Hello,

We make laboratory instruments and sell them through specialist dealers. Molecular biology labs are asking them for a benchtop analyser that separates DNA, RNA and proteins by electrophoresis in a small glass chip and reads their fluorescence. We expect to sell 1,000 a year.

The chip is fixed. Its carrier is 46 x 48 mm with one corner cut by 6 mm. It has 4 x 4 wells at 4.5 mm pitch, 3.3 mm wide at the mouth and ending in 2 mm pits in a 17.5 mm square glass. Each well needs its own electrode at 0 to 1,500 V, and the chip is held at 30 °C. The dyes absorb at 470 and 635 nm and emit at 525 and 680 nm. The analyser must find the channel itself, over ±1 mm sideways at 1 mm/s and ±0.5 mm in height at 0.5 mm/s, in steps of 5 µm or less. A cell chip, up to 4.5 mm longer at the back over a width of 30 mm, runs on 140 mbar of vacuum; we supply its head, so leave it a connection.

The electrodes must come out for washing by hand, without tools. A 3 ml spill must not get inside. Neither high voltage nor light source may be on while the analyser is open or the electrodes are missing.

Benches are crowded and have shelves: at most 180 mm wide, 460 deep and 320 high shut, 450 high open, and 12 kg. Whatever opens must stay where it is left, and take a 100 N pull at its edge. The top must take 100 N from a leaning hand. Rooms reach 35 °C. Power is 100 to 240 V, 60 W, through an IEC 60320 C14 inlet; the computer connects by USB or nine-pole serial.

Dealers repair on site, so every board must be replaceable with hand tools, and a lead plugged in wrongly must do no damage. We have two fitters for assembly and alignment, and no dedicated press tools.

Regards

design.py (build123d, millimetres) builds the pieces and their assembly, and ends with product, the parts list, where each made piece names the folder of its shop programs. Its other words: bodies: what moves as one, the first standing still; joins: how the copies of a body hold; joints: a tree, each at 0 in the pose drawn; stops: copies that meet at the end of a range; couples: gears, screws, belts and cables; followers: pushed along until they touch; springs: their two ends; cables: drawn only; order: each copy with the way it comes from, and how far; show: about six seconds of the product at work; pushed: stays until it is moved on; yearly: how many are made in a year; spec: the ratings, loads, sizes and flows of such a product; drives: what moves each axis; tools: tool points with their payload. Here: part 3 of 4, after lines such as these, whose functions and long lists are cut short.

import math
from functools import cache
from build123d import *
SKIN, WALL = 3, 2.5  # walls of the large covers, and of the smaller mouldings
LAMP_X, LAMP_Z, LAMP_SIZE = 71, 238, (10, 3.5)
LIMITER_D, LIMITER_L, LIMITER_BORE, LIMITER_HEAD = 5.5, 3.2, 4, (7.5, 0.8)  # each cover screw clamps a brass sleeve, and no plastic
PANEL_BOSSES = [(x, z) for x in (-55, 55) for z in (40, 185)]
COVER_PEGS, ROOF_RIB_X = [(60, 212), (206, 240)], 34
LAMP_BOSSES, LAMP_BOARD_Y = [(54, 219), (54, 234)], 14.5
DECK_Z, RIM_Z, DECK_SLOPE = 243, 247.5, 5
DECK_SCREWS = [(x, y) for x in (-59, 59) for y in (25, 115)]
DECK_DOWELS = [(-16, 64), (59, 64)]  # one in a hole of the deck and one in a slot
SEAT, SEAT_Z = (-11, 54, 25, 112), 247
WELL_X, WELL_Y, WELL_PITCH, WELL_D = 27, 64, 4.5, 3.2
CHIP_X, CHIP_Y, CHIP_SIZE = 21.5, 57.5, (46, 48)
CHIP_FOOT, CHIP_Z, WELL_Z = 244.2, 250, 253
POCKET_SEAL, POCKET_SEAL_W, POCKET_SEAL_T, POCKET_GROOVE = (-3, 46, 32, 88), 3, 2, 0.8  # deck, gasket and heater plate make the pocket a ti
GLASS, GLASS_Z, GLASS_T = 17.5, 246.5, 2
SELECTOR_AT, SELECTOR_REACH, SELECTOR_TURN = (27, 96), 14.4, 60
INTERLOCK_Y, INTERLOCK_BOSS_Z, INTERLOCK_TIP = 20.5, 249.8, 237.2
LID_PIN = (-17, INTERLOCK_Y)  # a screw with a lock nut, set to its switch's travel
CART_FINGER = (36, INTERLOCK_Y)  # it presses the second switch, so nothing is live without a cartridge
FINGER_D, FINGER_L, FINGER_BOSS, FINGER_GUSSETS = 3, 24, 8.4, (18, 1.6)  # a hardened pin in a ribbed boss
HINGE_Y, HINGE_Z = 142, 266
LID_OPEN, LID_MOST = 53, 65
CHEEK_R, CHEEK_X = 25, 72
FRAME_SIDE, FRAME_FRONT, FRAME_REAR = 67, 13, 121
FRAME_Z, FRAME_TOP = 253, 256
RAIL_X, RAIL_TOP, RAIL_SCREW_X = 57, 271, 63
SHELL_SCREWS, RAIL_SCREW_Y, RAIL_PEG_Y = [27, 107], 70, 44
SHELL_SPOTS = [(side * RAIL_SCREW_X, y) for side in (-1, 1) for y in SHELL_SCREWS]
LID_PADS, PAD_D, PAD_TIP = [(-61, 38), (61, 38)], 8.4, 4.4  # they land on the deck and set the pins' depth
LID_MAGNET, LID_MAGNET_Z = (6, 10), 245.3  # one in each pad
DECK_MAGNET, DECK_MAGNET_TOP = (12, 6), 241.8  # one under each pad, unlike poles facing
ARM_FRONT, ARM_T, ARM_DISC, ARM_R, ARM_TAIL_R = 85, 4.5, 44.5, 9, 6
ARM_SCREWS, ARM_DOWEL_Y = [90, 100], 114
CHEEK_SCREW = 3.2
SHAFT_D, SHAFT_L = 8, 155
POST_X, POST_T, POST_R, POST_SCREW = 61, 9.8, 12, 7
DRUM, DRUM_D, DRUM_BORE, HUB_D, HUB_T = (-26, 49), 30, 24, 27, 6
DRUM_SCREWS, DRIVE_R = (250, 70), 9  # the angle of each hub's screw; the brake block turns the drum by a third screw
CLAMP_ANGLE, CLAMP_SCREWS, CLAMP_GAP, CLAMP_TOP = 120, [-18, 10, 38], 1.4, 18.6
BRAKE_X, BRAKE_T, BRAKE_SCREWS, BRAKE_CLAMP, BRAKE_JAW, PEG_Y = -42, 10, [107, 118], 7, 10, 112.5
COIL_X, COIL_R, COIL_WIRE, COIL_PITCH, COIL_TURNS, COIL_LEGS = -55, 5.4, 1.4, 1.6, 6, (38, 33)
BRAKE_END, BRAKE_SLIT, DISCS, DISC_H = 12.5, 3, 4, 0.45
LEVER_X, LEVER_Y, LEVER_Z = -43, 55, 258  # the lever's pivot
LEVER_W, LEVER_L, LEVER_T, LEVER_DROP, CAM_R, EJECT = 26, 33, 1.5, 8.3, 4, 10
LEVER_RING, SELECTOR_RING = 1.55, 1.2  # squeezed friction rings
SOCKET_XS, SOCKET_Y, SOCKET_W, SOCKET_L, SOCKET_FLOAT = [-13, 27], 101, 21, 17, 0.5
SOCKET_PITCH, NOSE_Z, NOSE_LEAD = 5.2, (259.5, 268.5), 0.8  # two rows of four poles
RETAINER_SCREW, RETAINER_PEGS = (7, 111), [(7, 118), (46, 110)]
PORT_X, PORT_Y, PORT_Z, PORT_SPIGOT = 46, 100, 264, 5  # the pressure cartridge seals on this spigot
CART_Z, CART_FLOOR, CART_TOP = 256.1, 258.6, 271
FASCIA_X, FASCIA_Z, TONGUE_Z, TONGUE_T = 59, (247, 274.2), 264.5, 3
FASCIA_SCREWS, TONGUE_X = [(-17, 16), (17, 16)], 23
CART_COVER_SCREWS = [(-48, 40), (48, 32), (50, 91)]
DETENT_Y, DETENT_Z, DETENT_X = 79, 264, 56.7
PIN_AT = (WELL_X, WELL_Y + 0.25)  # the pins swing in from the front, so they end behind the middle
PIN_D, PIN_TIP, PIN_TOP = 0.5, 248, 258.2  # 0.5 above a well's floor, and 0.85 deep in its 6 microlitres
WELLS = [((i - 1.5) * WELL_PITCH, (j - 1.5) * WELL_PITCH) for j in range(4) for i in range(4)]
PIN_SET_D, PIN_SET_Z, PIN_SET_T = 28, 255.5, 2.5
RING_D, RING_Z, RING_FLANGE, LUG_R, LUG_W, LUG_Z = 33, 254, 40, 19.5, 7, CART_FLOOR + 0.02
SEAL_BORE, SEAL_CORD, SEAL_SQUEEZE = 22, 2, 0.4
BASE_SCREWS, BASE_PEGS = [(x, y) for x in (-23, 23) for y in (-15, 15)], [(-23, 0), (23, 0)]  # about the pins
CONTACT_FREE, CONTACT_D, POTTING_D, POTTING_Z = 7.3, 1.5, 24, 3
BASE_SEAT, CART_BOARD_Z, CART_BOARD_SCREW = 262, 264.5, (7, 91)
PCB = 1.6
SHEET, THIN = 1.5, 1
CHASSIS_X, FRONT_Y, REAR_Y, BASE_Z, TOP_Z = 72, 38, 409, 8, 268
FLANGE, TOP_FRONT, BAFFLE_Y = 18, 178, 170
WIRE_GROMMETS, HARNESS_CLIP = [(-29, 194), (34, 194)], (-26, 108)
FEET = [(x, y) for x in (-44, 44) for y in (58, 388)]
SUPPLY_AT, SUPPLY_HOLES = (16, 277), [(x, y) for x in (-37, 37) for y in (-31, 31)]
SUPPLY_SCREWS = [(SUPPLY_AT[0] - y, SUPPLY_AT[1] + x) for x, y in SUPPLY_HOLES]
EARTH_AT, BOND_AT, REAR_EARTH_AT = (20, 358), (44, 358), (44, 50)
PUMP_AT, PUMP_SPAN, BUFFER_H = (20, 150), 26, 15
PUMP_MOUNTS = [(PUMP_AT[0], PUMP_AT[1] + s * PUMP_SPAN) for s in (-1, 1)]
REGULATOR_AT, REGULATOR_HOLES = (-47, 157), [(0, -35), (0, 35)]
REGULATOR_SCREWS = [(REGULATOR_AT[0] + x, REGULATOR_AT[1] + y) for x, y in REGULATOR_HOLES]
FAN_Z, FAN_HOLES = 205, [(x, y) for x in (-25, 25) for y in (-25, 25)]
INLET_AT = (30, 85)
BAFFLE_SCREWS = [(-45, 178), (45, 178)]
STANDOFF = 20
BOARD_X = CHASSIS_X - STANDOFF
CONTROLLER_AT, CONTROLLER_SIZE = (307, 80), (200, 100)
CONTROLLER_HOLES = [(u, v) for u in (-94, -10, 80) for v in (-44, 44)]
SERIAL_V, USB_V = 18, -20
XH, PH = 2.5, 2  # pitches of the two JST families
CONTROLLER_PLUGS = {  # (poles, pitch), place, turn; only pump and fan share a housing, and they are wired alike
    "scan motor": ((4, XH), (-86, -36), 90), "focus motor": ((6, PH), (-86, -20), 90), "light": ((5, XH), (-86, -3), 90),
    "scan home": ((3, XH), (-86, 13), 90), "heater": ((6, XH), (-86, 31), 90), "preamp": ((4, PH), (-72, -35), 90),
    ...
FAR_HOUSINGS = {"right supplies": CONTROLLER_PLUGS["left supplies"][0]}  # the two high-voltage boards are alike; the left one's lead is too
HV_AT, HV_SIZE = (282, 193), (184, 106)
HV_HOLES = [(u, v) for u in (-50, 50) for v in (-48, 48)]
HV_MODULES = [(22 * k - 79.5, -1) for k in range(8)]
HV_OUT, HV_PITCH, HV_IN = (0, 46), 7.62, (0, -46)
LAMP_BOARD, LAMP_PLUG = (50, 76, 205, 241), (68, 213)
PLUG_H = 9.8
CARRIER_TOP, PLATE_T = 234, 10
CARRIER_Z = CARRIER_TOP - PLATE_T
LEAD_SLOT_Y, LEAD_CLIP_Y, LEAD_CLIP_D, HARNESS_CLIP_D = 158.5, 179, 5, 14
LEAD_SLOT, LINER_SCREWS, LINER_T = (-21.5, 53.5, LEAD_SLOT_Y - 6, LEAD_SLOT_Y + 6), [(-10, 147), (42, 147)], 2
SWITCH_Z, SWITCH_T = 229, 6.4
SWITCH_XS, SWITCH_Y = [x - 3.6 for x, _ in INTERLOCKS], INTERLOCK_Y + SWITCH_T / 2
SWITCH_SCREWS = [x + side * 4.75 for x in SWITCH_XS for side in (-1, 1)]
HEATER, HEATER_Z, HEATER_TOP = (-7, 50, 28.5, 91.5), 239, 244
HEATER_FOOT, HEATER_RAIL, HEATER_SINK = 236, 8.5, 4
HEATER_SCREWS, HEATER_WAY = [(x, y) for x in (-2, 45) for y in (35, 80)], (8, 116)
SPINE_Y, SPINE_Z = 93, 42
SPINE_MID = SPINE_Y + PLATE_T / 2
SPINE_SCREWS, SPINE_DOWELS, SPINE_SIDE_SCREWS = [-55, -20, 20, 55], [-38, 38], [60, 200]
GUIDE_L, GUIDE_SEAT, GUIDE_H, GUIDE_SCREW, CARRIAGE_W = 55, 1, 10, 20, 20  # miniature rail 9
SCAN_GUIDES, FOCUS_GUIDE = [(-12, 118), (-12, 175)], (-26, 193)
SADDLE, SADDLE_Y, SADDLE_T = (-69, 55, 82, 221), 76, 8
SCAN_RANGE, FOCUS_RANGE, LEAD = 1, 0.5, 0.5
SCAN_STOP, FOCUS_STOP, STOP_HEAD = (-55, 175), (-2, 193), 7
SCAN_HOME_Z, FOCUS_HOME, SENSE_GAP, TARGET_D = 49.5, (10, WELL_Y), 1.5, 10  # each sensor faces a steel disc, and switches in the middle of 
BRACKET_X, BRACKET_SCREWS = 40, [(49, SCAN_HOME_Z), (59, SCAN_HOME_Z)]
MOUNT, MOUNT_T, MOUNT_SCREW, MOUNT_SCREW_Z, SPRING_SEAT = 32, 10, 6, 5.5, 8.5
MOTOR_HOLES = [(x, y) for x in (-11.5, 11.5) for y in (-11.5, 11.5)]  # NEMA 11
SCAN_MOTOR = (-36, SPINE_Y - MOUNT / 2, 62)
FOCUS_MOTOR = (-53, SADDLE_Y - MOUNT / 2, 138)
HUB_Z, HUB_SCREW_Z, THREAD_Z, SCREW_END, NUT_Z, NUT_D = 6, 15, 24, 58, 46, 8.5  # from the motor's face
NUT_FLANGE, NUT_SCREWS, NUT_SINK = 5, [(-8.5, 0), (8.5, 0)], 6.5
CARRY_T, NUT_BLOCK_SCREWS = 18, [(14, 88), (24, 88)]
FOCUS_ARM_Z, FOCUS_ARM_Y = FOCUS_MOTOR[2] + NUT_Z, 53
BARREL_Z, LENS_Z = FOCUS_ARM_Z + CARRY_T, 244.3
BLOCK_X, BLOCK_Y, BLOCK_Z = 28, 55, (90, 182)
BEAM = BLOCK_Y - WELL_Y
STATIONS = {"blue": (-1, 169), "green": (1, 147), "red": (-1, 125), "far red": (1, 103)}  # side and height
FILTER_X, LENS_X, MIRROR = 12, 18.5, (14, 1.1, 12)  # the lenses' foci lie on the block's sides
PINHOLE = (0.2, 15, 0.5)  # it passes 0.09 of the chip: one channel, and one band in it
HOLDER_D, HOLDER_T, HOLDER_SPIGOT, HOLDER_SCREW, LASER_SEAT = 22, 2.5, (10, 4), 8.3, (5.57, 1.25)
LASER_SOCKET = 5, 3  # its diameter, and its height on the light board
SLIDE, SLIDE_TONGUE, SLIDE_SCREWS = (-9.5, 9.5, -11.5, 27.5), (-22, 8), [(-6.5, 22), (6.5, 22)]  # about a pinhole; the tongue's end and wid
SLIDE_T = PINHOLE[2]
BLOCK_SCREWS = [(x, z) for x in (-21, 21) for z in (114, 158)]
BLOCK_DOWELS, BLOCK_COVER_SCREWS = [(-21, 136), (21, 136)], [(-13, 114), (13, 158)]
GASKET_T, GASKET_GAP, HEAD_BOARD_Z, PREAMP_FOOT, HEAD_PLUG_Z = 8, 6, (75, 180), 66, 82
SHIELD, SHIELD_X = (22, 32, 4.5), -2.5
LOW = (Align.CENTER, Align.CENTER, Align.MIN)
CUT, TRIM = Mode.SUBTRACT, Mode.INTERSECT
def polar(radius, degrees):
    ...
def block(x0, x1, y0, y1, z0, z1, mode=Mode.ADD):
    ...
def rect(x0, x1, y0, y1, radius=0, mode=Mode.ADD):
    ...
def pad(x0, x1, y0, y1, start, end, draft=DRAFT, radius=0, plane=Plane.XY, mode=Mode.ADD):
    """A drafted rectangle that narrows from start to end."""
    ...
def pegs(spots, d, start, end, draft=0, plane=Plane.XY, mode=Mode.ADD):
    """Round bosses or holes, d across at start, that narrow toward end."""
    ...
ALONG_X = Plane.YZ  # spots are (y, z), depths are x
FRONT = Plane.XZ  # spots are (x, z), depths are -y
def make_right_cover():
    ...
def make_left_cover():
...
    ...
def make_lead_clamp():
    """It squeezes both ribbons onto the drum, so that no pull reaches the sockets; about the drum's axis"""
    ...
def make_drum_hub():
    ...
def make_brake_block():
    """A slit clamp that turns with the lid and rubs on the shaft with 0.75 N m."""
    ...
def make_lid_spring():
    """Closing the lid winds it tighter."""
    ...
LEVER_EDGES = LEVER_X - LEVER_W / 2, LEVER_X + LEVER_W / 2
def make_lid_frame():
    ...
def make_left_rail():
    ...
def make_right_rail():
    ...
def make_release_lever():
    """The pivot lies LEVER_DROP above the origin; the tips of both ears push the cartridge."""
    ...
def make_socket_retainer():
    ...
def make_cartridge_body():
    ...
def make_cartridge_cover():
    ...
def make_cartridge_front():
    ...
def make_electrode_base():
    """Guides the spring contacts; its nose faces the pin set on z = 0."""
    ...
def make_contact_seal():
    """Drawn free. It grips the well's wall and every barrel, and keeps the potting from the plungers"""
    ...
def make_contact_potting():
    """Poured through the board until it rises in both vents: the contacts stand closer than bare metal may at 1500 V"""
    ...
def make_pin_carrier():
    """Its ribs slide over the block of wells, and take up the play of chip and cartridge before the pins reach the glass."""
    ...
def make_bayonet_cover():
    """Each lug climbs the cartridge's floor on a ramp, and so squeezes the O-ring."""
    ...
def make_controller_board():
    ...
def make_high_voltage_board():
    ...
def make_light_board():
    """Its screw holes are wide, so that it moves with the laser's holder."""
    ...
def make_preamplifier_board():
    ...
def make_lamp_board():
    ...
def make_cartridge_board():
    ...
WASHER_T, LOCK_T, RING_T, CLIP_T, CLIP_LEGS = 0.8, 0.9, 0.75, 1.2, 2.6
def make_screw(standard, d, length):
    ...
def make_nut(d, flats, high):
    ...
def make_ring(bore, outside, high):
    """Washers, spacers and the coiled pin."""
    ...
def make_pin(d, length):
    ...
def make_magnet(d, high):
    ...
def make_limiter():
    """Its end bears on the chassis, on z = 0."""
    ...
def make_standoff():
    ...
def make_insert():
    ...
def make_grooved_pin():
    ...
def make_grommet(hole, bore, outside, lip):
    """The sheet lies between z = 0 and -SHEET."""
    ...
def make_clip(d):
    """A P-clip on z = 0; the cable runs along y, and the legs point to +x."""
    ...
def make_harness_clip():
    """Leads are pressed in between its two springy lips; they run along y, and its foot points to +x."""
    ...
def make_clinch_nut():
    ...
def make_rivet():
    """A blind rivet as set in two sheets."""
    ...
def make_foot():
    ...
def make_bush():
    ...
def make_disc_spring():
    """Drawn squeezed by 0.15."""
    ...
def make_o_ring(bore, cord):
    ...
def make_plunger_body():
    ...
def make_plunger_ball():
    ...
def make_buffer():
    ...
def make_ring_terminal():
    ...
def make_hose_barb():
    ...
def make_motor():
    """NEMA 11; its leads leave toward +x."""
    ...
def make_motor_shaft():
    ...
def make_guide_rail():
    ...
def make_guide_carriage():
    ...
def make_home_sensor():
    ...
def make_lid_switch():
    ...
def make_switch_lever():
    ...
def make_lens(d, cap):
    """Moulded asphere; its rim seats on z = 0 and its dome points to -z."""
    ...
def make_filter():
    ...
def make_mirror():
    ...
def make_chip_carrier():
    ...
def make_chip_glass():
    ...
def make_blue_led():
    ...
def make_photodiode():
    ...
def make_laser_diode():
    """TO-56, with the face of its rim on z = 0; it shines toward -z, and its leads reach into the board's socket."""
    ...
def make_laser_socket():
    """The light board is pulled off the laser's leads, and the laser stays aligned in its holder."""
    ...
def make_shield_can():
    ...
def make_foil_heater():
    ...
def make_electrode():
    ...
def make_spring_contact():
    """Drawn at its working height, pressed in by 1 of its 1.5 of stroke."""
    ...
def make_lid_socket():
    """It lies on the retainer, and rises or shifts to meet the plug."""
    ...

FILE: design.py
def make_cartridge_plug():
    with BuildPart() as plug:
        block(-9.2, 9.2, -0.2, 8, *NOSE_Z)
        chamfer(plug.edges().group_by(Axis.Y)[-1], NOSE_LEAD)
        block(-10.2, 10.2, -13.5, -0.2, CART_FLOOR + 0.2, CART_BOARD_Z)
        block(-10.2, 10.2, -4, -0.2, CART_BOARD_Z, NOSE_Z[1] + 1.5)
    return plug.part


def plug_size(pitch):
    return min(1, pitch / XH)


def plug_name(poles, pitch):
    word = ("two", "three", "four", "five", "six", "seven", "eight", "nine")[poles - 2]
    return f"{'small ' * (pitch == PH)}{word} pole plug".capitalize()


@cache
def make_plug(poles, pitch):
    """A keyed header with its mating plug."""
    half, k = (poles - 1) * pitch / 2, plug_size(pitch)
    with BuildPart() as plug:
        for end, front, back, low, high in ((2.45, -2.9, 2.9, 0, 7), (1.6, -2, 2.1, 7, PLUG_H), (0.5, -2.9, -2, 7, PLUG_H - 1)):
            block(-half - k * end, half + k * end, k * front, k * back, k * low, k * high)
    return plug.part


def make_high_voltage_module():
    with BuildPart() as module:
        Box(15, 38, 13, align=LOW)
        fillet(module.edges().filter_by(Axis.Z), 1)
    return module.part


def make_serial_socket():
    """Right-angle DE-9; the board's edge lies on x = 0."""
    with BuildPart() as socket:
        block(-12.5, 0, -15.4, 15.4, 0, 12.5)
        with BuildSketch(ALONG_X) as shell:
            with Locations((0, 6.3)):
                Trapezoid(16.9, 8.3, 80, rotation=180)
            fillet(shell.vertices(), 2)
            with Locations((-12.5, 6.3), (12.5, 6.3)):
                RegularPolygon(2.4, 6, major_radius=False)
        extrude(amount=6)
        pegs([(-12.5, 6.3), (12.5, 6.3)], 2.8, 6, 1, plane=ALONG_X, mode=CUT)
        pegs([(2.77 * (k - 2), 7.7) for k in range(5)] + [(2.77 * (k - 1.5), 4.9) for k in range(4)], 1.2, 6, 1, plane=ALONG_X, mode=CUT)
    return socket.part


def make_usb_socket():
    with BuildPart() as socket:
        block(-13.5, 2.5, -6, 6, 0, 11)
        block(-6, 2.5, -4.2, 4.2, 1.6, 9.4, CUT)
        block(-6, 2, -2.8, 2.8, 3.9, 7.1)
    return socket.part


def make_fan():
    with BuildPart() as frame:
        with BuildSketch(Plane.XY, Plane.XY.offset(21)):
            RectangleRounded(60, 60, 4.2)
        extrude(amount=4)
        Cylinder(29.8, 25, align=LOW)
        Cylinder(28.5, 25, align=LOW, mode=CUT)
        Cylinder(15.5, 3, align=LOW)
        with PolarLocations(21.7, 3, -90):
            Box(14.5, 3.8, 3, align=LOW)
        pegs(FAN_HOLES, 4.3, 0, 25, mode=CUT)
    return frame.part


def make_fan_rotor():
    with BuildPart() as rotor:
        pegs([(0, 0)], 31, 3.1, 24.5)
        with PolarLocations(20, 7), Locations(Location((0, 0, 14), (50, 0, 0))):
            Box(16, 24, 1)
        Cylinder(27.7, 25, align=LOW, mode=TRIM)
    return rotor.part


SUPPLY_TERMINALS = [(41, -33.25 + 9.5 * k, 19.5) for k in range(5)]  # L, N, earth, minus, plus


def make_power_supply():
    with BuildPart() as supply:
        block(-49.5, 32.5, -41, 41, 0, 30)
        block(32.5, 49.5, -41, 41, 0, 1.5)
        block(32.5, 47.5, -38.75, 10.25, 0, 17)
        with Locations((40, -14.25, 0)), GridLocations(1, 9.5, 1, 6):
            Box(15, 1.5, 25, align=LOW)
        pegs([t[:2] for t in SUPPLY_TERMINALS], 6.6, 17, 19.5)
        with Locations((-8.5, 0, 30)), GridLocations(12, 12, 6, 6):
            Cylinder(3, 2, mode=CUT)
        pegs(SUPPLY_HOLES, 3, 0, 2, mode=CUT)
    return supply.part


INLET_TABS = {"earth": (0, -11.5, -32), "live": (-4, 17.5, -32), "neutral": (4, 17.5, -32)}


def make_mains_inlet():
    with BuildPart() as inlet:
        pad(-15.5, 15.5, -25.75, 25.75, 0, 3, 0, 2)
        pad(-13.55, 13.55, -23.55, 23.55, 0, -24, 0, 2.3)
        with BuildSketch(Plane.XY.offset(3)):
            Polygon((-12.3, -21.8), (12.3, -21.8), (12.3, -10.2), (7.3, -5.2), (-7.3, -5.2), (-12.3, -10.2), align=None)
        extrude(amount=-16.5, mode=CUT)
        with Locations((-7, -15.5, -14), (7, -15.5, -14), (0, -11.5, -14)):
            Box(2, 4, 15.5, align=LOW)
        with Locations(*INLET_TABS.values()):
            Box(0.8, 4.8, 8, align=LOW)
        block(-9.6, 9.6, 7.5, 20.5, -6, 3, CUT)
        with BuildSketch(Plane.XY.offset(3)):  # fuse drawer
            rect(-12, 12, -3.7, 4.3)
            rect(-11.5, 11.5, -3.2, 3.8, mode=CUT)
        extrude(amount=-1.5, mode=CUT)
        for side in (-1, 1):  # snaps
            with BuildSketch(FRONT):
                Polygon((side * 13.25, -SHEET - 0.1), (side * 14.35, -SHEET - 0.1), (side * 13.25, -SHEET - 7), align=None)
            extrude(amount=4, both=True)
    return inlet.part


def make_mains_rocker():
    with BuildPart() as rocker:
        with BuildSketch(FRONT):
            Polygon((-8.2, -3), (8.2, -3), (8.8, 3.2), (0, 1.8), (-8.8, 3.2), align=None)
        extrude(amount=6.45, both=True)
    return rocker.part


PUMP_PORT, PUMP_LEAD = (19, 0, 42), (-34, 0, 17)


def make_vacuum_pump():
    with BuildPart() as pump:
        pad(-9, 26, -PUMP_SPAN - 7, PUMP_SPAN + 7, 0, 2, 0, 4)
        pad(0, 26, -13, 13, 2, 34, 0, 3)
        pegs([(0, 17)], 24, 0, -34, plane=ALONG_X)
        pegs([(7, 0), PUMP_PORT[:2]], 3.4, 34, 42)
        pegs([(7, 0), PUMP_PORT[:2]], 1.8, 42, 30, mode=CUT)
        pegs([(0, -PUMP_SPAN), (0, PUMP_SPAN)], 4.5, 0, 2, mode=CUT)
    return pump.part


REGULATOR_PORTS, REGULATOR_LEAD = [(0, -31, 56), (0, -17, 56)], (0, 28, 56)  # to the pump, to the lid


def make_vacuum_regulator():
    with BuildPart() as regulator:
        pad(-7.5, 7.5, -41, 41, 0, 50, 0, 1.5)
        pegs([spot[:2] for spot in (*REGULATOR_PORTS, REGULATOR_LEAD)], 9, 50, 56)
        pegs([spot[:2] for spot in REGULATOR_PORTS], 2.5, 56, 44, mode=CUT)
        pegs([(0, -3)], 3, 50, 44, mode=CUT)  # vent
        pegs(REGULATOR_HOLES, 3, 0, 6, mode=CUT)
    return regulator.part


# ---- Places
UP, DOWN, LEFT, RIGHT, FORE, AFT = (0, 0, 1), (0, 0, -1), (-1, 0, 0), (1, 0, 0), (0, -1, 0), (0, 1, 0)
SIDES = (-1, 1)


def at(point, way=UP, x_way=None):
    """A place whose z points along way."""
    return Plane(point, x_way or (AFT if way[0] else RIGHT), way).location


def spots_on(place, spots, z=0, way=UP):
    return [place * at((*spot, z), way) for spot in spots]


def on_walls(spots, x, sense=1):
    return [at((side * x, y, z), (side * sense, 0, 0)) for side in SIDES for y, z in spots]


HERE = Location()
LID = Location((0, HINGE_Y, HINGE_Z), (-LID_OPEN, 0, 0)) * Location((0, -HINGE_Y, -HINGE_Z))
WALL_X, FLOOR_Z = CHASSIS_X + SHEET, BASE_Z + SHEET
REAR = at((0, REAR_Y, 0), FORE)
LIMITERS = spots_on(HERE, FLOOR_NUTS, BASE_Z, DOWN) + spots_on(REAR, REAR_NUTS, 0, DOWN)
INLET = at((INLET_AT[0], REAR_Y, INLET_AT[1]), AFT, LEFT)
FAN = REAR * Location((0, FAN_Z, SHEET))
SUPPLY = at((*SUPPLY_AT, FLOOR_Z), UP, AFT)
PUMP = at((*PUMP_AT, FLOOR_Z + BUFFER_H))
REGULATOR = at((*REGULATOR_AT, FLOOR_Z))
# The inlet's earth has the first stud to itself; the supply's case, its 0 V and the rear panel are bonded at the second.
EARTH_STUDS = [at((*EARTH_AT, FLOOR_Z)), at((*BOND_AT, FLOOR_Z)), REAR * at((*REAR_EARTH_AT, SHEET))]
EARTH_RINGS = [EARTH_STUDS[stud] * Location((0, 0, k * RING_T), turn) for stud, k, turn in ((0, 0, 180), (1, 0, -90), (1, 1, 90), (1, 2, 215), (2, 0, -90))]
EARTH_STACKS = [stud * Location((0, 0, rings * RING_T)) for stud, rings in zip(EARTH_STUDS, (1, 3, 1))]
PUMP_SEATS = spots_on(HERE, PUMP_MOUNTS, BASE_Z, DOWN) + spots_on(HERE, PUMP_MOUNTS, FLOOR_Z + BUFFER_H + 2)
BOARD_SPOTS = on_walls(HV_SPOTS, WALL_X) + [at((-WALL_X, y, z), LEFT) for y, z in CONTROLLER_SPOTS]
FLOOR_CLIP, CARRIER_CLIPS = at((*HARNESS_CLIP, FLOOR_Z), UP, LEFT), [at((*spot, CARRIER_Z), DOWN, LEFT) for spot in LEAD_CLIPS]
CLIP_SEATS = [at((*clip_screw(HARNESS_CLIP, HARNESS_CLIP_D), FLOOR_Z + CLIP_LEGS))] + spots_on(HERE, [clip_screw(spot, LEAD_CLIP_D) for spot in LEAD_CLIPS], CARRIER_Z - CLIP_LEGS, DOWN)
CONTROLLER = at((-BOARD_X, *CONTROLLER_AT), RIGHT)
HV_BOARDS = [at((-BOARD_X, *HV_AT), RIGHT), at((BOARD_X, *HV_AT), LEFT, FORE)]
LAMP = at((0, LAMP_BOARD_Y + PCB, 0), FORE)
SPINE, SADDLE_AT = at((0, SPINE_Y, 0), FORE), at((0, SADDLE_Y, 0), FORE)
DRIVES = [at(SCAN_MOTOR, RIGHT, DOWN), at(FOCUS_MOTOR)]

GUIDES = spots_on(SPINE, SCAN_GUIDES, -GUIDE_SEAT) + [SADDLE_AT * at((*FOCUS_GUIDE, -GUIDE_SEAT), UP, AFT)]
NUTS = [at(SCAN_MOTOR, RIGHT) * Location((0, 0, NUT_Z)), at(FOCUS_MOTOR) * Location((0, 0, NUT_Z))]
TARGETS = [at((SCAN_MOTOR[0] + NUT_Z + CARRY_T, SCAN_MOTOR[1], SCAN_HOME_Z), RIGHT), at((*FOCUS_HOME, BLOCK_Z[1]))]
SENSORS = [target * at((0, 0, SENSE_GAP), DOWN) for target in TARGETS]
SENSOR_NUTS = [at((x, SCAN_MOTOR[1], SCAN_HOME_Z), way) for x, way in ((BRACKET_X, LEFT), (BRACKET_X + SHEET, RIGHT))] + [at((*FOCUS_HOME, BARREL_Z))]
HEAD = at((WELL_X, BLOCK_Y, 0), FORE)
LIGHT_BOARD = at((WELL_X - BLOCK_X - GASKET_GAP, WELL_Y, 0), LEFT, FORE)
PREAMP = at((WELL_X + BLOCK_X + GASKET_GAP, WELL_Y, 0), RIGHT)
PORTS = {name: at((WELL_X + side * BLOCK_X, WELL_Y, z), (side, 0, 0)) for name, (side, z) in STATIONS.items()}
SLIDES = [PORTS["green"], PORTS["far red"]]
LASER = at((WELL_X - BLOCK_X, WELL_Y, STATIONS["red"][1]), LEFT, FORE)
SWITCHES = [at((x, SWITCH_Y, SWITCH_Z), FORE) for x in SWITCH_XS]
FOIL_AT = (21.5, 45, HEATER_Z)
SELECTOR = at((*SELECTOR_AT, SEAT_Z))
BRAKE = LID * at((BRAKE_X, HINGE_Y, HINGE_Z), RIGHT)
CLAMP_BOLT = BRAKE * at((BRAKE_CLAMP, FRAME_TOP - HINGE_Z, BRAKE_T / 2), FORE)
COIL = at((COIL_X, HINGE_Y, HINGE_Z), RIGHT)
POSTS = [at((side * POST_X - POST_T / 2, HINGE_Y, HINGE_Z), RIGHT) for side in SIDES]
HUBS = [LID * at((x, HINGE_Y, HINGE_Z), (side, 0, 0), (0, *polar(1, angle))) for side, x, angle in zip(SIDES, DRUM, DRUM_SCREWS)]
LEAD_CLAMP = LID * at((0, HINGE_Y, HINGE_Z), (0, *polar(1, CLAMP_ANGLE)))
CHEEKS = [LID * at((side * CHEEK_X, HINGE_Y, HINGE_Z), (side, 0, 0), DOWN) for side in SIDES]
HEAD_SCREWS = [board * at((0, z, 0)) for board, side in ((LIGHT_BOARD, -1), (PREAMP, 1)) for z in board_screws(side)]
PINS = LID * Location((*PIN_AT, 0))
PLUNGER = LID * at((DETENT_X, DETENT_Y, DETENT_Z), LEFT)
BARB = LID * at((PORT_X, PORT_Y + 4, PORT_Z), AFT)
PLUGS = {name: CONTROLLER * Location((*spot, PCB), turn) for name, (_, spot, turn) in CONTROLLER_PLUGS.items()}
FAR_PLUGS = {"light": LIGHT_BOARD * at((0, HEAD_PLUG_Z, PCB)), "preamp": PREAMP * at((0, HEAD_PLUG_Z, 0), DOWN), "lamp": LAMP * at((*LAMP_PLUG, 0), DOWN),
             "left supplies": HV_BOARDS[0] * at((*HV_IN, PCB)), "right supplies": HV_BOARDS[1] * at((*HV_IN, PCB))}
HV_OUTPUTS = [b * at((*HV_OUT, PCB)) for b in HV_BOARDS]


def plug_kind(name, plugs):
    """Poles and pitch at one end of a lead."""
    return FAR_HOUSINGS[name] if plugs is FAR_PLUGS and name in FAR_HOUSINGS else CONTROLLER_PLUGS[name][0]


def plug_places(poles, pitch):
    """On the controller first, then at the leads' far ends."""
    return [place for plugs in (PLUGS, FAR_PLUGS) for name, place in plugs.items() if plug_kind(name, plugs) == (poles, pitch)]


def cap(d, length):
    return make_screw("ISO4762", d, length)


def pan(d, length):
    return make_screw("ISO7045", d, length)


def tapping(d, length):
    return make_screw("TAPPING", d, length)


def grub(d, length):
    return make_screw("ISO4026", d, length)


if __name__ == "__main__":
    clinch_nut, standoff, rivet, foot, buffer = make_clinch_nut(), make_standoff(), make_rivet(), make_foot(), make_buffer()
    nut, washer, terminal, disc = make_nut(4, 7, 3.2), make_ring(4.3, 9, WASHER_T), make_ring_terminal(), make_disc_spring()
    lock_nut, lock_washer = make_nut(4, 7, 5), make_ring(4.1, 7.6, LOCK_T)
    hv_board, hv_module, shield, gasket = make_high_voltage_board(), make_high_voltage_module(), make_shield_can(), make_light_gasket()
    motor, motor_shaft, mount, lead_screw, lead_nut = make_motor(), make_motor_shaft(), make_motor_mount(), make_lead_screw(), make_lead_nut()
    spring, guide_rail, carriage, sensor = make_preload_spring(), make_guide_rail(), make_guide_carriage(), make_home_sensor()
    dichroic, glass_filter, switch, switch_lever = make_mirror(), make_filter(), make_lid_switch(), make_switch_lever()
    post, arm, bush, hub, cheek = make_hinge_post(), make_hinge_arm(), make_bush(), make_drum_hub(), make_hinge_cheek()
    socket, cartridge_plug, contact, electrode = make_lid_socket(), make_cartridge_plug(), make_spring_contact(), make_electrode()
    target, photodiode, pinhole_slide, limiter = make_home_target(), make_photodiode(), make_pinhole_slide(), make_limiter()
    stations = list(STATIONS.values())
    assembly = Compound(children=[
        HERE * make_left_cover(),  # Left cover-1
        HERE * make_right_cover(),  # Right cover-1
        HERE * make_front_panel(),  # Front panel-1
        HERE * make_deck(),  # Deck-1
        at((LAMP_X, 9.1, LAMP_Z), FORE) * make_light_pipe(),  # Light pipe-1
        *[p * limiter for p in LIMITERS],  # Cover limiter
        *[p * at((0, 0, LIMITER_L + LIMITER_HEAD[1])) * pan(3, 8) for p in LIMITERS],  # Cover screw
        *[at((x, FRONT_Y + SHEET, z), AFT) * tapping(2.9, 9.5) for x, z in PANEL_BOSSES],  # Panel screw
        at((0, 0, BASE_Z)) * make_base(),  # Base-1
        at((-WALL_X, 0, 0), RIGHT) * make_left_wall(),  # Left wall-1
        at((CHASSIS_X, 0, 0), RIGHT) * make_right_wall(),  # Right wall-1
        REAR * make_rear_panel(),  # Rear panel-1
        at((0, FRONT_Y, 0), AFT, LEFT) * make_front_plate(),  # Front plate-1
        at((0, 0, TOP_Z), DOWN, LEFT) * make_top_plate(),  # Top plate-1
        at((0, BAFFLE_Y, CARRIER_TOP)) * make_light_baffle(),  # Light baffle-1
        *[p * clinch_nut for p in spots_on(HERE, FLOOR_NUTS + FEET, FLOOR_Z)],  # Base nut
        *[p * clinch_nut for p in spots_on(REAR, REAR_NUTS, SHEET)],  # Rear nut
        *[p * clinch_nut for p in on_walls(FRONT_SPOTS, CHASSIS_X - SHEET, -1)],  # Front nut
        *[p * clinch_nut for p in on_walls(TOP_SPOTS, CHASSIS_X - SHEET, -1)],  # Top nut
        *[p * at((0, 0, -SHEET), DOWN) * standoff for p in BOARD_SPOTS],  # Standoff
        *[p * pan(3, 6) for p in BOARD_SPOTS],  # Standoff screw
        *[p * make_grommet(8, 5, 12, 1.8) for p in on_walls(COVER_PEGS, WALL_X)],  # Peg grommet
        *[at((x, FRONT_Y, z), FORE) * make_grommet(16, 12, 21, 2) for x, z in WIRE_GROMMETS],  # Wire grommet
        FLOOR_CLIP * make_harness_clip(),  # Harness clip-1
        CLIP_SEATS[0] * at((0, 0, -CLIP_LEGS - SHEET), DOWN) * pan(4, 12),  # Harness screw-1
        CLIP_SEATS[0] * at((0, 0, WASHER_T)) * lock_nut,  # Harness nut-1
        *[p * make_clip(LEAD_CLIP_D) for p in CARRIER_CLIPS],  # Lead clip
        *[p * at((0, 0, WASHER_T)) * pan(4, 8) for p in CLIP_SEATS[1:]],  # Lead clip screw
        *[p * washer for p in CLIP_SEATS],  # Clip washer
        *[p * rivet for p in on_walls(WALL_RIVETS, WALL_X)],  # Rivet
        *[p * pan(3, 6) for p in on_walls(FRONT_SPOTS, WALL_X)],  # Front screw
        *[p * pan(3, 6) for p in on_walls(TOP_SPOTS, WALL_X)],  # Top screw
        *[p * pan(4, 8) for p in on_walls(FRAME_SPOTS, WALL_X)],  # Frame screw
        *[p * pan(3, 6) for p in spots_on(HERE, BAFFLE_SCREWS, CARRIER_TOP + THIN)],  # Baffle screw
        *[p * foot for p in spots_on(HERE, FEET, BASE_Z)],  # Foot
        *[p * pan(3, 6) for p in spots_on(HERE, FEET, BASE_Z - 2.2, DOWN)],  # Foot screw
        SUPPLY * make_power_supply(),  # Power supply-1
        *[p * pan(3, 3) for p in spots_on(HERE, SUPPLY_SCREWS, BASE_Z, DOWN)],  # Supply screw
        INLET * make_mains_inlet(),  # Mains inlet-1
        INLET * Location((0, 14, 2), (0, -9, 0)) * make_mains_rocker(),  # Mains rocker-1
        *[p * at((0, 0, -SHEET)) * make_pin(4, 12) for p in EARTH_STUDS],  # Earth stud
        *[p * terminal for p in EARTH_RINGS],  # Earth terminal
        *[p * lock_washer for p in EARTH_STACKS],  # Earth washer
        *[p * at((0, 0, LOCK_T)) * nut for p in EARTH_STACKS],  # Earth nut
        FAN * make_fan(),  # Fan frame-1
        FAN * make_fan_rotor(),  # Fan rotor-1
        *[p * pan(4, 12) for p in spots_on(FAN, FAN_HOLES, -SHEET, DOWN)],  # Fan screw
        *[p * lock_nut for p in spots_on(FAN, FAN_HOLES, 4)],  # Fan nut
        PUMP * make_vacuum_pump(),  # Vacuum pump-1
        *[p * buffer for p in spots_on(HERE, PUMP_MOUNTS, FLOOR_Z)],  # Pump buffer
        *[p * lock_washer for p in PUMP_SEATS],  # Pump washer
        *[p * at((0, 0, LOCK_T)) * pan(4, 6) for p in PUMP_SEATS],  # Pump screw
        REGULATOR * make_vacuum_regulator(),  # Vacuum regulator-1
        *[p * pan(3, 6) for p in spots_on(HERE, REGULATOR_SCREWS, BASE_Z, DOWN)],  # Regulator screw
        CONTROLLER * make_controller_board(),  # Controller board-1
        CONTROLLER * at((CONTROLLER_SIZE[0] / 2, SERIAL_V, PCB)) * make_serial_socket(),  # Serial socket-1
        CONTROLLER * at((CONTROLLER_SIZE[0] / 2, USB_V, PCB)) * make_usb_socket(),  # USB socket-1
        *[p * hv_board for p in HV_BOARDS],  # High voltage board
        *[p * hv_module for b in HV_BOARDS for p in spots_on(b, HV_MODULES, PCB)],  # High voltage module
        *[p * make_plug(8, HV_PITCH) for p in HV_OUTPUTS],  # High voltage plug
        *[p * make_plug(2, XH) for p in plug_places(2, XH)],  # Two pole plug
        *[p * make_plug(3, XH) for p in plug_places(3, XH)],  # Three pole plug
        *[p * make_plug(4, XH) for p in plug_places(4, XH)],  # Four pole plug
        *[p * make_plug(5, XH) for p in plug_places(5, XH)],  # Five pole plug
        *[p * make_plug(6, XH) for p in plug_places(6, XH)],  # Six pole plug
        *[p * make_plug(7, XH) for p in plug_places(7, XH)],  # Seven pole plug
        *[p * make_plug(8, XH) for p in plug_places(8, XH)],  # Eight pole plug
        *[p * make_plug(9, XH) for p in plug_places(9, XH)],  # Nine pole plug
        *[p * make_plug(2, PH) for p in plug_places(2, PH)],  # Small two pole plug
        *[p * make_plug(3, PH) for p in plug_places(3, PH)],  # Small three pole plug
        *[p * make_plug(4, PH) for p in plug_places(4, PH)],  # Small four pole plug
        *[p * make_plug(5, PH) for p in plug_places(5, PH)],  # Small five pole plug
        *[p * make_plug(6, PH) for p in plug_places(6, PH)],  # Small six pole plug
        *[p * make_plug(7, PH) for p in plug_places(7, PH)],  # Small seven pole plug
        *[p * pan(3, 6) for b in HV_BOARDS for p in spots_on(b, HV_HOLES, PCB)],  # Board screw
        *[p * pan(3, 6) for p in spots_on(CONTROLLER, CONTROLLER_HOLES, PCB)],  # Board screw
        LAMP * make_lamp_board(),  # Lamp board-1
        *[p * tapping(2.2, 6.5) for p in spots_on(LAMP, LAMP_BOSSES, 0, DOWN)],  # Lamp screw
        at((0, 0, CARRIER_TOP)) * make_carrier_plate(),  # Carrier plate-1
        at((0, 0, CARRIER_TOP)) * make_lead_liner(),  # Lead liner-1
        *[p * pan(3, 6) for p in spots_on(HERE, LINER_SCREWS, CARRIER_TOP + LINER_T)],  # Liner screw
        *[p * make_pin(4, 12) for p in spots_on(HERE, DECK_DOWELS, CARRIER_TOP - 7)],  # Deck dowel
        SPINE * make_spine(),  # Spine-1
        *[at((x, SPINE_MID, CARRIER_TOP - 4.5)) * cap(4, 16) for x in SPINE_SCREWS],  # Spine screw
        *[at((x, SPINE_MID, CARRIER_Z - 8)) * make_pin(4, 16) for x in SPINE_DOWELS],  # Spine dowel
        *[p * guide_rail for p in GUIDES],  # Guide rail
        *[p * carriage for p in GUIDES],  # Guide carriage
        *[p * at((side * GUIDE_SCREW, 0, 3)) * cap(3, 8) for p in GUIDES for side in SIDES],  # Guide screw
        SADDLE_AT * make_saddle(),  # Saddle-1
        *[p * cap(3, 6) for p in spots_on(SADDLE_AT, SCAN_CARRIAGE_SCREWS, -4.5)],  # Saddle screw
        SPINE * at((*SCAN_STOP, -PLATE_T)) * make_pin(4, 24),  # Scan stop-1
        SADDLE_AT * at((*FOCUS_STOP, 0)) * cap(4, 8),  # Focus stop-1
        *[p * motor for p in DRIVES],  # Motor
        *[p * motor_shaft for p in DRIVES],  # Motor shaft
        *[p * mount for p in DRIVES],  # Motor mount
        *[p * cap(2.5, 8) for d in DRIVES for p in spots_on(d, MOTOR_HOLES, MOUNT_T - 4)],  # Motor screw
        *[p * lead_screw for p in DRIVES],  # Lead screw
        *[p * at((5.5, 0, HUB_SCREW_Z), RIGHT) * grub(3, 3) for p in DRIVES],  # Lead set screw
        *[p * lead_nut for p in NUTS],  # Lead nut
        *[p * cap(3, 16) for place in NUTS for p in spots_on(place, NUT_SCREWS, CARRY_T - NUT_SINK)],  # Lead nut screw
        *[p * at((0, 0, SPRING_SEAT)) * spring for p in DRIVES],  # Preload spring
        *[p * cap(3, 16) for p in spots_on(SPINE, SCAN_MOUNT_SCREWS, -PLATE_T, DOWN)],  # Scan mount screw
        *[p * cap(3, 14) for p in spots_on(SADDLE_AT, FOCUS_MOUNT_SCREWS, -SADDLE_T, DOWN)],  # Focus mount screw
        NUTS[0] * make_nut_block(),  # Nut block-1
        *[p * cap(3, 10) for p in spots_on(SADDLE_AT, NUT_BLOCK_SCREWS, -3.5)],  # Nut block screw
        at((0, 0, FOCUS_ARM_Z)) * make_focus_arm(),  # Focus arm-1
        *[at((x, FOCUS_ARM_Y + 6.5, z), FORE) * cap(3, 10) for x, z in FOCUS_CARRIAGE_SCREWS],  # Focus arm screw
        at((FOCUS_GUIDE[0] - CARRIAGE_W / 2 - PUSH_L, PUSH_Y, FOCUS_GUIDE[1]), LEFT) * grub(3, PUSH_L),  # Shoulder set screw-1
        at((WELL_X, WELL_Y, BARREL_Z)) * make_objective_barrel(),  # Objective barrel-1
        at((WELL_X, WELL_Y - 11, FOCUS_ARM_Z + CARRY_T / 2), FORE) * grub(3, 5),  # Barrel screw-1
        at((WELL_X, WELL_Y, LENS_Z - 2)) * make_lens(6.35, 1.2),  # Objective lens-1
        *[p * sensor for p in SENSORS],  # Home sensor
        *[p * make_nut(5, 8, 2.5) for p in SENSOR_NUTS],  # Sensor nut
        *[p * at((0, 0, -THIN)) * target for p in TARGETS],  # Home target
        SPINE * make_sensor_bracket(),  # Sensor bracket-1
        *[p * pan(3, 6) for p in spots_on(SPINE, BRACKET_SCREWS, SHEET)],  # Bracket screw
        HEAD * make_optics_block(),  # Optics block-1
        *[p * cap(3, 25) for p in spots_on(HEAD, BLOCK_SCREWS, -3.5)],  # Block screw
        *[p * make_pin(4, 16) for p in spots_on(SADDLE_AT, on_saddle(BLOCK_DOWELS), -SADDLE_T)],  # Block dowel
        HEAD * make_optics_cover(),  # Optics cover-1
        *[p * pan(3, 6) for p in spots_on(HEAD, BLOCK_COVER_SCREWS, THIN)],  # Optics cover screw
        *[HEAD * station_place(*s) * at((0, 0, BEAM)) * dichroic for s in stations[:3]],  # Dichroic
        HEAD * station_place(*stations[3]) * at((0, 0, BEAM)) * dichroic,  # Fold mirror-1
        *[HEAD * at((side * FILTER_X, z, BEAM), (side, 0, 0)) * glass_filter for side, z in stations],  # Filter
        *[HEAD * at((side * LENS_X, z, BEAM), (side, 0, 0)) * make_lens(12, 2) for side, z in stations],  # Condenser lens
        *[p * make_ring(*PINHOLE) for p in SLIDES],  # Pinhole
        *[p * pinhole_slide for p in SLIDES],  # Pinhole slide
        *[p * make_ring(2.2, 5, 0.3) for place in SLIDES for p in spots_on(place, SLIDE_SCREWS, SLIDE_T)],  # Slide washer
        *[p * cap(2, 6) for place in SLIDES for p in spots_on(place, SLIDE_SCREWS, SLIDE_T + 0.3)],  # Slide screw
        *[PORTS[name] * at((0, 0, (GASKET_GAP - GASKET_T) / 2)) * gasket for name in ("blue", "green", "far red")],  # Light gasket
        LASER * make_laser_holder(),  # Laser holder-1
        *[p * make_ring(2.2, 5, 0.3) for p in spots_on(LASER, HOLDER_HOLES, HOLDER_T)],  # Holder washer
        *[p * cap(2, 6) for p in spots_on(LASER, HOLDER_HOLES, HOLDER_T + 0.3)],  # Holder screw
        LIGHT_BOARD * make_light_board(),  # Light board-1
        LIGHT_BOARD * at((0, STATIONS["blue"][1], 0), DOWN) * make_blue_led(),  # Blue LED-1
        LASER * at((0, 0, HOLDER_T - LASER_SEAT[1])) * make_laser_diode(),  # Laser diode-1
        LASER * at((0, 0, GASKET_GAP - LASER_SOCKET[1])) * make_laser_socket(),  # Laser socket-1
        PREAMP * make_preamplifier_board(),  # Preamplifier board-1
        *[PREAMP * at((0, z, 0), DOWN) * photodiode for z in board_screws(-1)],  # Photodiode
        *[PREAMP * at((SHIELD_X, z, PCB)) * shield for z in board_screws(-1)],  # Shield can
        *[p * at((0, 0, 0), DOWN) * make_ring(3.2, 6, GASKET_GAP) for p in HEAD_SCREWS],  # Head board spacer
        *[p * at((0, 0, PCB)) * make_ring(3.2, 7, 0.5) for p in HEAD_SCREWS],  # Head board washer
        *[p * at((0, 0, PCB + 0.5)) * pan(3, 14) for p in HEAD_SCREWS],  # Head board screw
        at((0, 0, HEATER_Z)) * make_heater_plate(),  # Heater plate-1
        at(FOIL_AT) * make_foil_heater(),  # Foil heater-1
        *[p * make_ring(3.2, 6, HEATER_FOOT - CARRIER_TOP) for p in spots_on(HERE, HEATER_SCREWS, CARRIER_TOP)],  # Heater spacer
        *[p * cap(3, 12) for p in spots_on(HERE, HEATER_SCREWS, CARRIER_Z + HEATER_SINK, DOWN)],  # Heater screw
        at((0, 0, SEAT_Z - WALL + POCKET_GROOVE - POCKET_SEAL_T)) * make_pocket_gasket(),  # Pocket gasket-1
        *[p * make_magnet(*DECK_MAGNET) for p in spots_on(HERE, LID_PADS, DECK_MAGNET_TOP - DECK_MAGNET[1])],  # Deck magnet
        *[p * switch for p in SWITCHES],  # Lid switch
        *[p * switch_lever for p in SWITCHES],  # Switch lever
        *[at((x, SWITCH_Y - SWITCH_T, SWITCH_Z), FORE) * cap(2, 10) for x in SWITCH_SCREWS],  # Switch screw
        *[p * pan(3, 16) for p in spots_on(HERE, DECK_SCREWS, DECK_Z)],  # Deck screw
        SELECTOR * make_chip_selector(),  # Chip selector-1
        SELECTOR * at((0, 0, -WALL - SELECTOR_RING / 2)) * make_o_ring(5, 1.5),  # Selector friction ring-1
        SELECTOR * at((0, 0, -WALL - SELECTOR_RING), DOWN) * make_ring(2.7, 8, 0.8),  # Selector washer-1
        SELECTOR * at((0, 0, -WALL - SELECTOR_RING - 0.8), DOWN) * tapping(2.2, 6.5),  # Selector screw-1
        at((CHIP_X, CHIP_Y, CHIP_FOOT)) * make_chip_carrier(),  # Chip carrier-1
        at((WELL_X, WELL_Y, GLASS_Z)) * make_chip_glass(),  # Chip glass-1
        at((-SHAFT_L / 2, HINGE_Y, HINGE_Z), RIGHT) * make_pin(SHAFT_D, SHAFT_L),  # Hinge shaft-1
        *[p * post for p in POSTS],  # Hinge post
        *[p * at((POST_R, 0, POST_T / 2), RIGHT) * grub(4, 8) for p in POSTS],  # Post set screw
        *[p * cap(4, 20) for p in spots_on(HERE, POST_SCREWS, CARRIER_Z, DOWN)],  # Post screw
        *[at((side * POST_X, HINGE_Y, CARRIER_TOP - 8)) * make_pin(4, 16) for side in SIDES],  # Post dowel
        LID * at((DRUM[0], HINGE_Y, HINGE_Z), RIGHT) * make_cable_drum(),  # Cable drum-1
        *[p * hub for p in HUBS],  # Drum hub
        *[p * at((DRUM_D / 2 - 0.2, 0, -HUB_T / 2), RIGHT) * make_screw("ISO10642", 2, 6) for p in HUBS],  # Drum screw
        BRAKE * at((-DRIVE_R, 0, 3.5), DOWN) * cap(3, 12),  # Drum drive screw-1
        LEAD_CLAMP * make_lead_clamp(),  # Lead clamp-1
        *[LEAD_CLAMP * at((x, 0, CLAMP_TOP)) * pan(3, 8) for x in CLAMP_SCREWS],  # Lead clamp screw
        COIL * make_lid_spring(),  # Lid spring-1
        BRAKE * make_brake_block(),  # Brake block-1
        BRAKE * at((PEG_Y - HINGE_Y, 0, BRAKE_T - 16), DOWN) * make_grooved_pin(),  # Spring peg-1
        CLAMP_BOLT * washer,  # Brake washer-1
        *[CLAMP_BOLT * at((0, 0, WASHER_T + DISC_H * (k + 1 - k % 2)), UP if k % 2 else DOWN) * disc for k in range(DISCS)],  # Disc spring
        CLAMP_BOLT * at((0, 0, WASHER_T + DISCS * DISC_H)) * cap(4, 25),  # Brake bolt-1
        *[LID * at((BRAKE_X + BRAKE_T / 2, y, FRAME_Z), DOWN) * pan(3, 12) for y in BRAKE_SCREWS],  # Brake screw
        *[LID * p * arm for p in on_walls([(HINGE_Y, HINGE_Z)], FRAME_SIDE)],  # Hinge arm
        *[LID * p * bush for p in on_walls([(HINGE_Y, HINGE_Z)], FRAME_SIDE, -1)],  # Hinge bush
        *[p * at((0, 0, -HUB_T), DOWN) * bush for p in HUBS],  # Hinge bush
        *[LID * p * pan(3, 12) for p in on_walls([(y, HINGE_Z) for y in ARM_SCREWS], FRAME_SIDE + ARM_T)],  # Arm screw
        *[LID * p * make_pin(4, 12) for p in on_walls([(ARM_DOWEL_Y, HINGE_Z)], FRAME_SIDE + ARM_T, -1)],  # Arm dowel
        *[p * cheek for p in CHEEKS],  # Hinge cheek
        *[p * at((CHEEK_R - 0.2, 0, CHEEK_SCREW), RIGHT) * make_screw("ISO10642", 2, 6) for p in CHEEKS],  # Cheek screw
        LID * make_lid_shell(),  # Lid shell-1
        LID * make_lid_frame(),  # Lid frame-1
        *[p * make_magnet(*LID_MAGNET) for p in spots_on(LID, LID_PADS, LID_MAGNET_Z)],  # Lid magnet
        LID * make_left_rail(),  # Left rail-1
        LID * make_right_rail(),  # Right rail-1
        *[p * tapping(2.9, 25) for p in spots_on(LID, SHELL_SPOTS, FRAME_Z, DOWN)],  # Shell screw
        *[p * pan(3, 8) for p in spots_on(LID, both_sides([(RAIL_SCREW_X, RAIL_SCREW_Y)]), FRAME_Z, DOWN)],  # Rail screw
        LID * at((*LID_PIN, INTERLOCK_BOSS_Z), DOWN) * make_insert(),  # Interlock insert-1
        LID * at((*LID_PIN, INTERLOCK_BOSS_Z), DOWN) * make_nut(3, 5.5, 1.5),  # Interlock nut-1

        LID * at((*LID_PIN, INTERLOCK_TIP + 16)) * grub(3, 16),  # Interlock screw-1
        LID * at((LEVER_X, LEVER_Y, LEVER_Z - LEVER_DROP)) * make_release_lever(),  # Release lever-1
        LID * at((LEVER_EDGES[0] - 0.5, LEVER_Y, LEVER_Z), RIGHT) * make_ring(2.3, 3, 28),  # Lever pin-1
        LID * at((LEVER_EDGES[0] + LEVER_T + LEVER_RING / 2, LEVER_Y, LEVER_Z), RIGHT) * make_o_ring(3, 2),  # Lever friction ring-1
        *[LID * at((x, SOCKET_Y, 0)) * socket for x in SOCKET_XS],  # Lid socket
        LID * at((0, 0, FRAME_Z - SHEET)) * make_socket_retainer(),  # Socket retainer-1
        LID * at((*RETAINER_SCREW, FRAME_Z - SHEET), DOWN) * tapping(2.9, 9.5),  # Retainer screw-1
        BARB * make_hose_barb(),  # Hose barb-1
        PLUNGER * make_plunger_body(),  # Plunger body-1
        PLUNGER * make_plunger_ball(),  # Plunger ball-1
        LID * make_cartridge_body(),  # Cartridge body-1
        LID * at((*CART_FINGER, INTERLOCK_TIP)) * make_pin(FINGER_D, FINGER_L),  # Interlock finger-1
        LID * make_cartridge_front(),  # Cartridge front-1
        LID * at((0, 0, CART_TOP)) * make_cartridge_cover(),  # Cartridge cover-1
        LID * at((0, 0, CART_BOARD_Z)) * make_cartridge_board(),  # Cartridge board-1
        *[LID * at((x, SOCKET_Y, 0)) * cartridge_plug for x in SOCKET_XS],  # Cartridge plug
        *[p * tapping(2.2, 9.5) for p in spots_on(LID, FASCIA_SCREWS, TONGUE_Z + TONGUE_T) + spots_on(PINS, BASE_SCREWS, CART_BOARD_Z + PCB)],  # Long cartridge screw
        *[p * tapping(2.2, 6.5) for p in spots_on(LID, [CART_BOARD_SCREW], CART_BOARD_Z + PCB) + spots_on(LID, CART_COVER_SCREWS, CART_TOP + THIN)],  # Cartridge screw
        PINS * at((0, 0, PIN_TOP)) * make_electrode_base(),  # Electrode base-1
        *[p * contact for p in spots_on(PINS, WELLS, PIN_TOP)],  # Spring contact
        PINS * at((0, 0, PIN_TOP + POTTING_Z)) * make_contact_seal(),  # Contact seal-1
        PINS * at((0, 0, PIN_TOP)) * make_contact_potting(),  # Contact potting-1
        PINS * at((0, 0, PIN_SET_Z + PIN_SET_T + (SEAL_CORD - SEAL_SQUEEZE) / 2)) * make_o_ring(SEAL_BORE, SEAL_CORD),  # O-ring-1
        PINS * at((0, 0, PIN_SET_Z)) * make_pin_carrier(),  # Pin carrier-1
        *[p * electrode for p in spots_on(PINS, WELLS, PIN_TIP)],  # Electrode
        PINS * at((0, 0, RING_Z)) * make_bayonet_cover(),  # Bayonet cover-1
    ])


# ---- The product
def point(place, x=0, y=0, z=0):
    return [round(v, 3) for v in (place * Location((x, y, z))).position]


def heading(place, way):
    return [round(b - a, 4) for a, b in zip((place * HERE).position, (place * Location(way)).position)]


def copies(name, last, first=1):
    return [f"{name}-{k}" for k in range(first, last + 1)]


def one(*names):
    return [f"{name}-1" for name in names]


def made(name, material, finish, **more):
    return name, {"folder": name.lower().replace(" ", "_"), "material": material, "finish": finish, **more}


def unit(name, sold_as, material, finish, grams, **more):
    return name, {"bought": sold_as, "material": material, "finish": finish, "grams": grams, **more}


def thread(male, d, pitch, start, end, spots=((0, 0),)):
    return [{"male": male, "d": d, "pitch": pitch, "from": [*spot, start], "to": [*spot, end]} for spot in spots]


CASE, BLACK, WHITE = "#d8d4cc plastic", "black plastic", "white plastic"
ALU, ZINC_SHEET, HOUSING, FILLED = "aluminium 6061-T6", "galvanised steel DX51D", "PC-ABS V0", "PBT-GF30 V0"
STEPPER = "stepper motor NEMA 11, 28 x 32, 1.8 deg, 0.67 A, 0.06 N m"
GUIDE = f"profile rail and carriage miniature 9, standard, {GUIDE_L} long, 1.86 kN"
FAN_UNIT = "axial fan with brushless motor, 60 x 60 x 25, 12 V 1.8 W, 38 m3/h"
INLET_UNIT = "IEC appliance inlet with switch and fuse, C14, 10 A, snap-in, 1.5 mm"
MICROSWITCH = "sealed snap-action microswitch with hinged lever, 20 x 10, 3 A, IP67"
DETENT = "ball plunger M4 x 9, slot, steel, 4 to 9 N"
CHIP = "sample chip, etched glass 17.5 x 17.5 in a carrier of 16 wells"
LOCK_WASHER = "spring lock washer M4, DIN 127 B, 4.1 x 7.6 x 0.9"
STANDARD_PARTS = {  # the set screws, the plunger and all screws of the two stages are fitted with thread locker
    "ISO7045 M3x3": ["Supply screw"],  # the supply's maker allows 2 mm of screw
    "ISO7045 M3x12": ["Brake screw", "Arm screw"], "ISO7045 M3x14": ["Head board screw"], "ISO7045 M3x16": ["Deck screw"],
    "ISO7045 M3x6": ["Front screw", "Top screw", "Baffle screw", "Foot screw", "Board screw", "Standoff screw", "Optics cover screw", "Regulator screw", "Liner screw", "Bracket screw"],
    "ISO7045 M3x8": ["Cover screw", "Lead clamp screw", "Rail screw"],
    "ISO7045 M4x6": ["Pump screw"], "ISO7045 M4x8": ["Frame screw", "Lead clip screw"], "ISO7045 M4x12": ["Fan screw", "Harness screw"],
    "ISO4762 M2x6": ["Holder screw", "Slide screw"], "ISO4762 M2x10": ["Switch screw"], "ISO4762 M2.5x8": ["Motor screw"], "ISO4762 M3x6": ["Saddle screw"], "ISO4762 M3x8": ["Guide screw"],
    "ISO4762 M3x10": ["Nut block screw", "Focus arm screw"], "ISO4762 M3x12": ["Heater screw", "Drum drive screw"], "ISO4762 M3x14": ["Focus mount screw"],
    "ISO4762 M3x16": ["Scan mount screw", "Lead nut screw"], "ISO4762 M3x25": ["Block screw"], "ISO4762 M4x8": ["Focus stop"], "ISO4762 M4x16": ["Spine screw"],
    "ISO4762 M4x20": ["Post screw"], "ISO4762 M4x25": ["Brake bolt"], "ISO10642 M2x6": ["Cheek screw", "Drum screw"],
    "ISO4026 M3x3": ["Lead set screw"], "ISO4026 M3x5": ["Barrel screw"], "ISO4026 M3x6": ["Shoulder set screw"], "ISO4026 M3x16": ["Interlock screw"], "ISO4026 M4x8": ["Post set screw"],
    "TAPPING 2.2x6.5": ["Lamp screw", "Cartridge screw", "Selector screw"], "TAPPING 2.2x9.5": ["Long cartridge screw"],
    "TAPPING 2.9x9.5": ["Panel screw", "Retainer screw"], "TAPPING 2.9x25": ["Shell screw"],
    "CLINCH M3": ["Base nut", "Rear nut", "Front nut", "Top nut"], "STUD M4x12": ["Earth stud"], "INSERT M3x4": ["Interlock insert"],
    "ISO4032 M4": ["Earth nut"], "ISO10511 M4": ["Fan nut", "Harness nut"], "ISO4035 M3": ["Interlock nut"], "ISO4035 M5x0.5": ["Sensor nut"],
    "ISO7089 M2": ["Holder washer", "Slide washer"], "ISO7089 M3": ["Head board washer"], "ISO7089 M4": ["Brake washer", "Clip washer"], "ORING 3x2": ["Lever friction ring"], "ORING 5x1.5": ["Selector friction ring"],
    "ISO2338 4x12": ["Arm dowel", "Deck dowel"], "ISO2338 4x16": ["Spine dowel", "Block dowel", "Post dowel"], "ISO2338 4x24": ["Scan stop"],
    "MAGNET 6x10": ["Lid magnet"], "MAGNET 12x6": ["Deck magnet"],  # neodymium, N42 or stronger
}
PIECES = dict([
    *[made(name, HOUSING, CASE) for name in ("Left cover", "Right cover", "Front panel", "Lid shell", "Hinge cheek")],
    *[made(name, FILLED, BLACK) for name in ("Deck", "Lid frame", "Cartridge body", "Electrode base", "Bayonet cover", "Lead clamp")],
    made("Pin carrier", "PPS-GF40", "#55524e plastic"),
    made("Light pipe", "PC", "#23262a plastic"),  # smoked, so that it looks dark until it is lit
    *[made(name, "acetal (POM)", BLACK) for name in ("Chip selector", "Lead liner")],
    *[made(name, ZINC_SHEET, "zinc steel") for name in ("Base", "Left wall", "Right wall", "Rear panel", "Front plate", "Top plate", "Socket retainer", "Sensor bracket", "Home target")],
    *[made(name, ZINC_SHEET, "black paint") for name in ("Light baffle", "Optics cover")],
    made("Release lever", "stainless steel 304", "stainless steel"),
    made("Cartridge cover", "PC V0", BLACK),
    made("Light gasket", "foam", "black foam"),
    *[made(name, ALU, "aluminium") for name in ("Spine", "Saddle", "Motor mount", "Nut block", "Focus arm", "Cable drum", "Drum hub")],
    *[made(name, ALU, "black anodised aluminium") for name in ("Carrier plate", "Optics block", "Objective barrel", "Heater plate", "Hinge post", "Hinge arm", "Left rail", "Right rail")],
    made("Cartridge front", ALU, "#d9cdc0 paint"),
    made("Brake block", "acetal (POM)", BLACK),
    made("Lead screw", "stainless steel 303", "stainless steel", threads=thread(True, SCREW_D, LEAD, SCREW_END, THREAD_Z + 2)),
    made("Lead nut", "brass C360", "brass", threads=thread(False, SCREW_D, LEAD, *NUT_ENDS)),
    made("Laser holder", "brass C360", "brass"),
    made("Preload spring", "spring steel", "steel"),
    made("Lid spring", "spring steel", "steel"),
    *[made(name + " board", "FR4", "green") for name in ("Controller", "High voltage", "Light", "Preamplifier", "Lamp", "Cartridge")],
    made("Pinhole slide", "stainless steel 304", "blackened steel"),
    made("Pocket gasket", "foam", "black foam"),
    made("Contact seal", "silicone", "white silicone"),
    *[(name, {"bought": size}) for size, names in STANDARD_PARTS.items() for name in names],
    unit("Rivet", "steel blind rivet 3.2 x 6, ISO 15979, dome head", "mild steel", "zinc steel", 0.5, set=True),
    unit("Cover limiter", f"headed compression limiter M3, knurled, {LIMITER_D} x {LIMITER_L}, bore {LIMITER_BORE}, brass", "brass", "brass", 0.52),
    unit("Interlock finger", f"hardened dowel pin ISO 8734 {FINGER_D} x {FINGER_L}, stainless, black oxide", "stainless steel 420", "blackened steel", 1.3),
    unit("Foot", "rubber foot 15 x 8, screw hole M3, 5 kg", "rubber", "black rubber", 1.6),
    unit("Power supply", "enclosed power supply 12 V 50 W, 4.2 A, 99 x 82 x 30", "aluminium", "aluminium", 230, threads=thread(False, 3, 0.5, 0, 2, SUPPLY_HOLES)),
    unit("Mains inlet", INLET_UNIT, "PA6", BLACK, 27),
    unit("Mains rocker", INLET_UNIT, "PC", BLACK, 1.5),
    unit("Earth terminal", "insulated ring terminal M4, 0.5 to 1.5 mm2", "copper, tinned", "tin", 0.64),
    *[unit(name, LOCK_WASHER, "spring steel", "zinc steel", 0.2) for name in ("Earth washer", "Pump washer")],
    unit("Standoff", "hexagon standoff M3 x 20, female-female, 5.5 across flats, brass", "brass", "brass", 3.52, threads=thread(False, 3, 0.5, 0, STANDOFF / 2) + thread(False, 3, 0.5, STANDOFF, STANDOFF / 2)),
    unit("Peg grommet", "rubber grommet for an 8 mm hole, 8 x 5, 1.5 mm panel", "rubber", "black rubber", 0.5, flexible=True),
    unit("Wire grommet", "rubber grommet for a 16 mm hole, 16 x 12, 1.5 mm panel", "rubber", "black rubber", 1.38, flexible=True),
    unit("Lead clip", f"nylon P-clip {LEAD_CLIP_D} mm, 10 wide, M4, black", "PA6", BLACK, 0.6, flexible=True),
    unit("Harness clip", f"nylon wire saddle {HARNESS_CLIP_D} x {HARNESS_CLIP_D}, open top, screw mount M4, black", "PA6", BLACK, 1.1, flexible=True),
    unit("Spring peg", "grooved pin 4 x 16, round head, steel, ISO 8746", "mild steel", "zinc steel", 2),
    unit("Lever pin", "coiled spring pin ISO 8751 3 x 28, light duty", "stainless steel 301", "stainless steel", 0.65),
    unit("O-ring", f"O-ring {SEAL_BORE} x {SEAL_CORD}, silicone, 40 Shore A", "silicone", "black rubber", 0.27),
    unit("Head board spacer", "round spacer M3 x 6, bore 3.2, outside 6, nylon", "PA6", "natural white nylon", 0.14),
    unit("Fan frame", FAN_UNIT, "PBT, glass-filled", BLACK, 37.7),
    unit("Fan rotor", FAN_UNIT, "PBT, glass-filled", "dark grey plastic", 26),
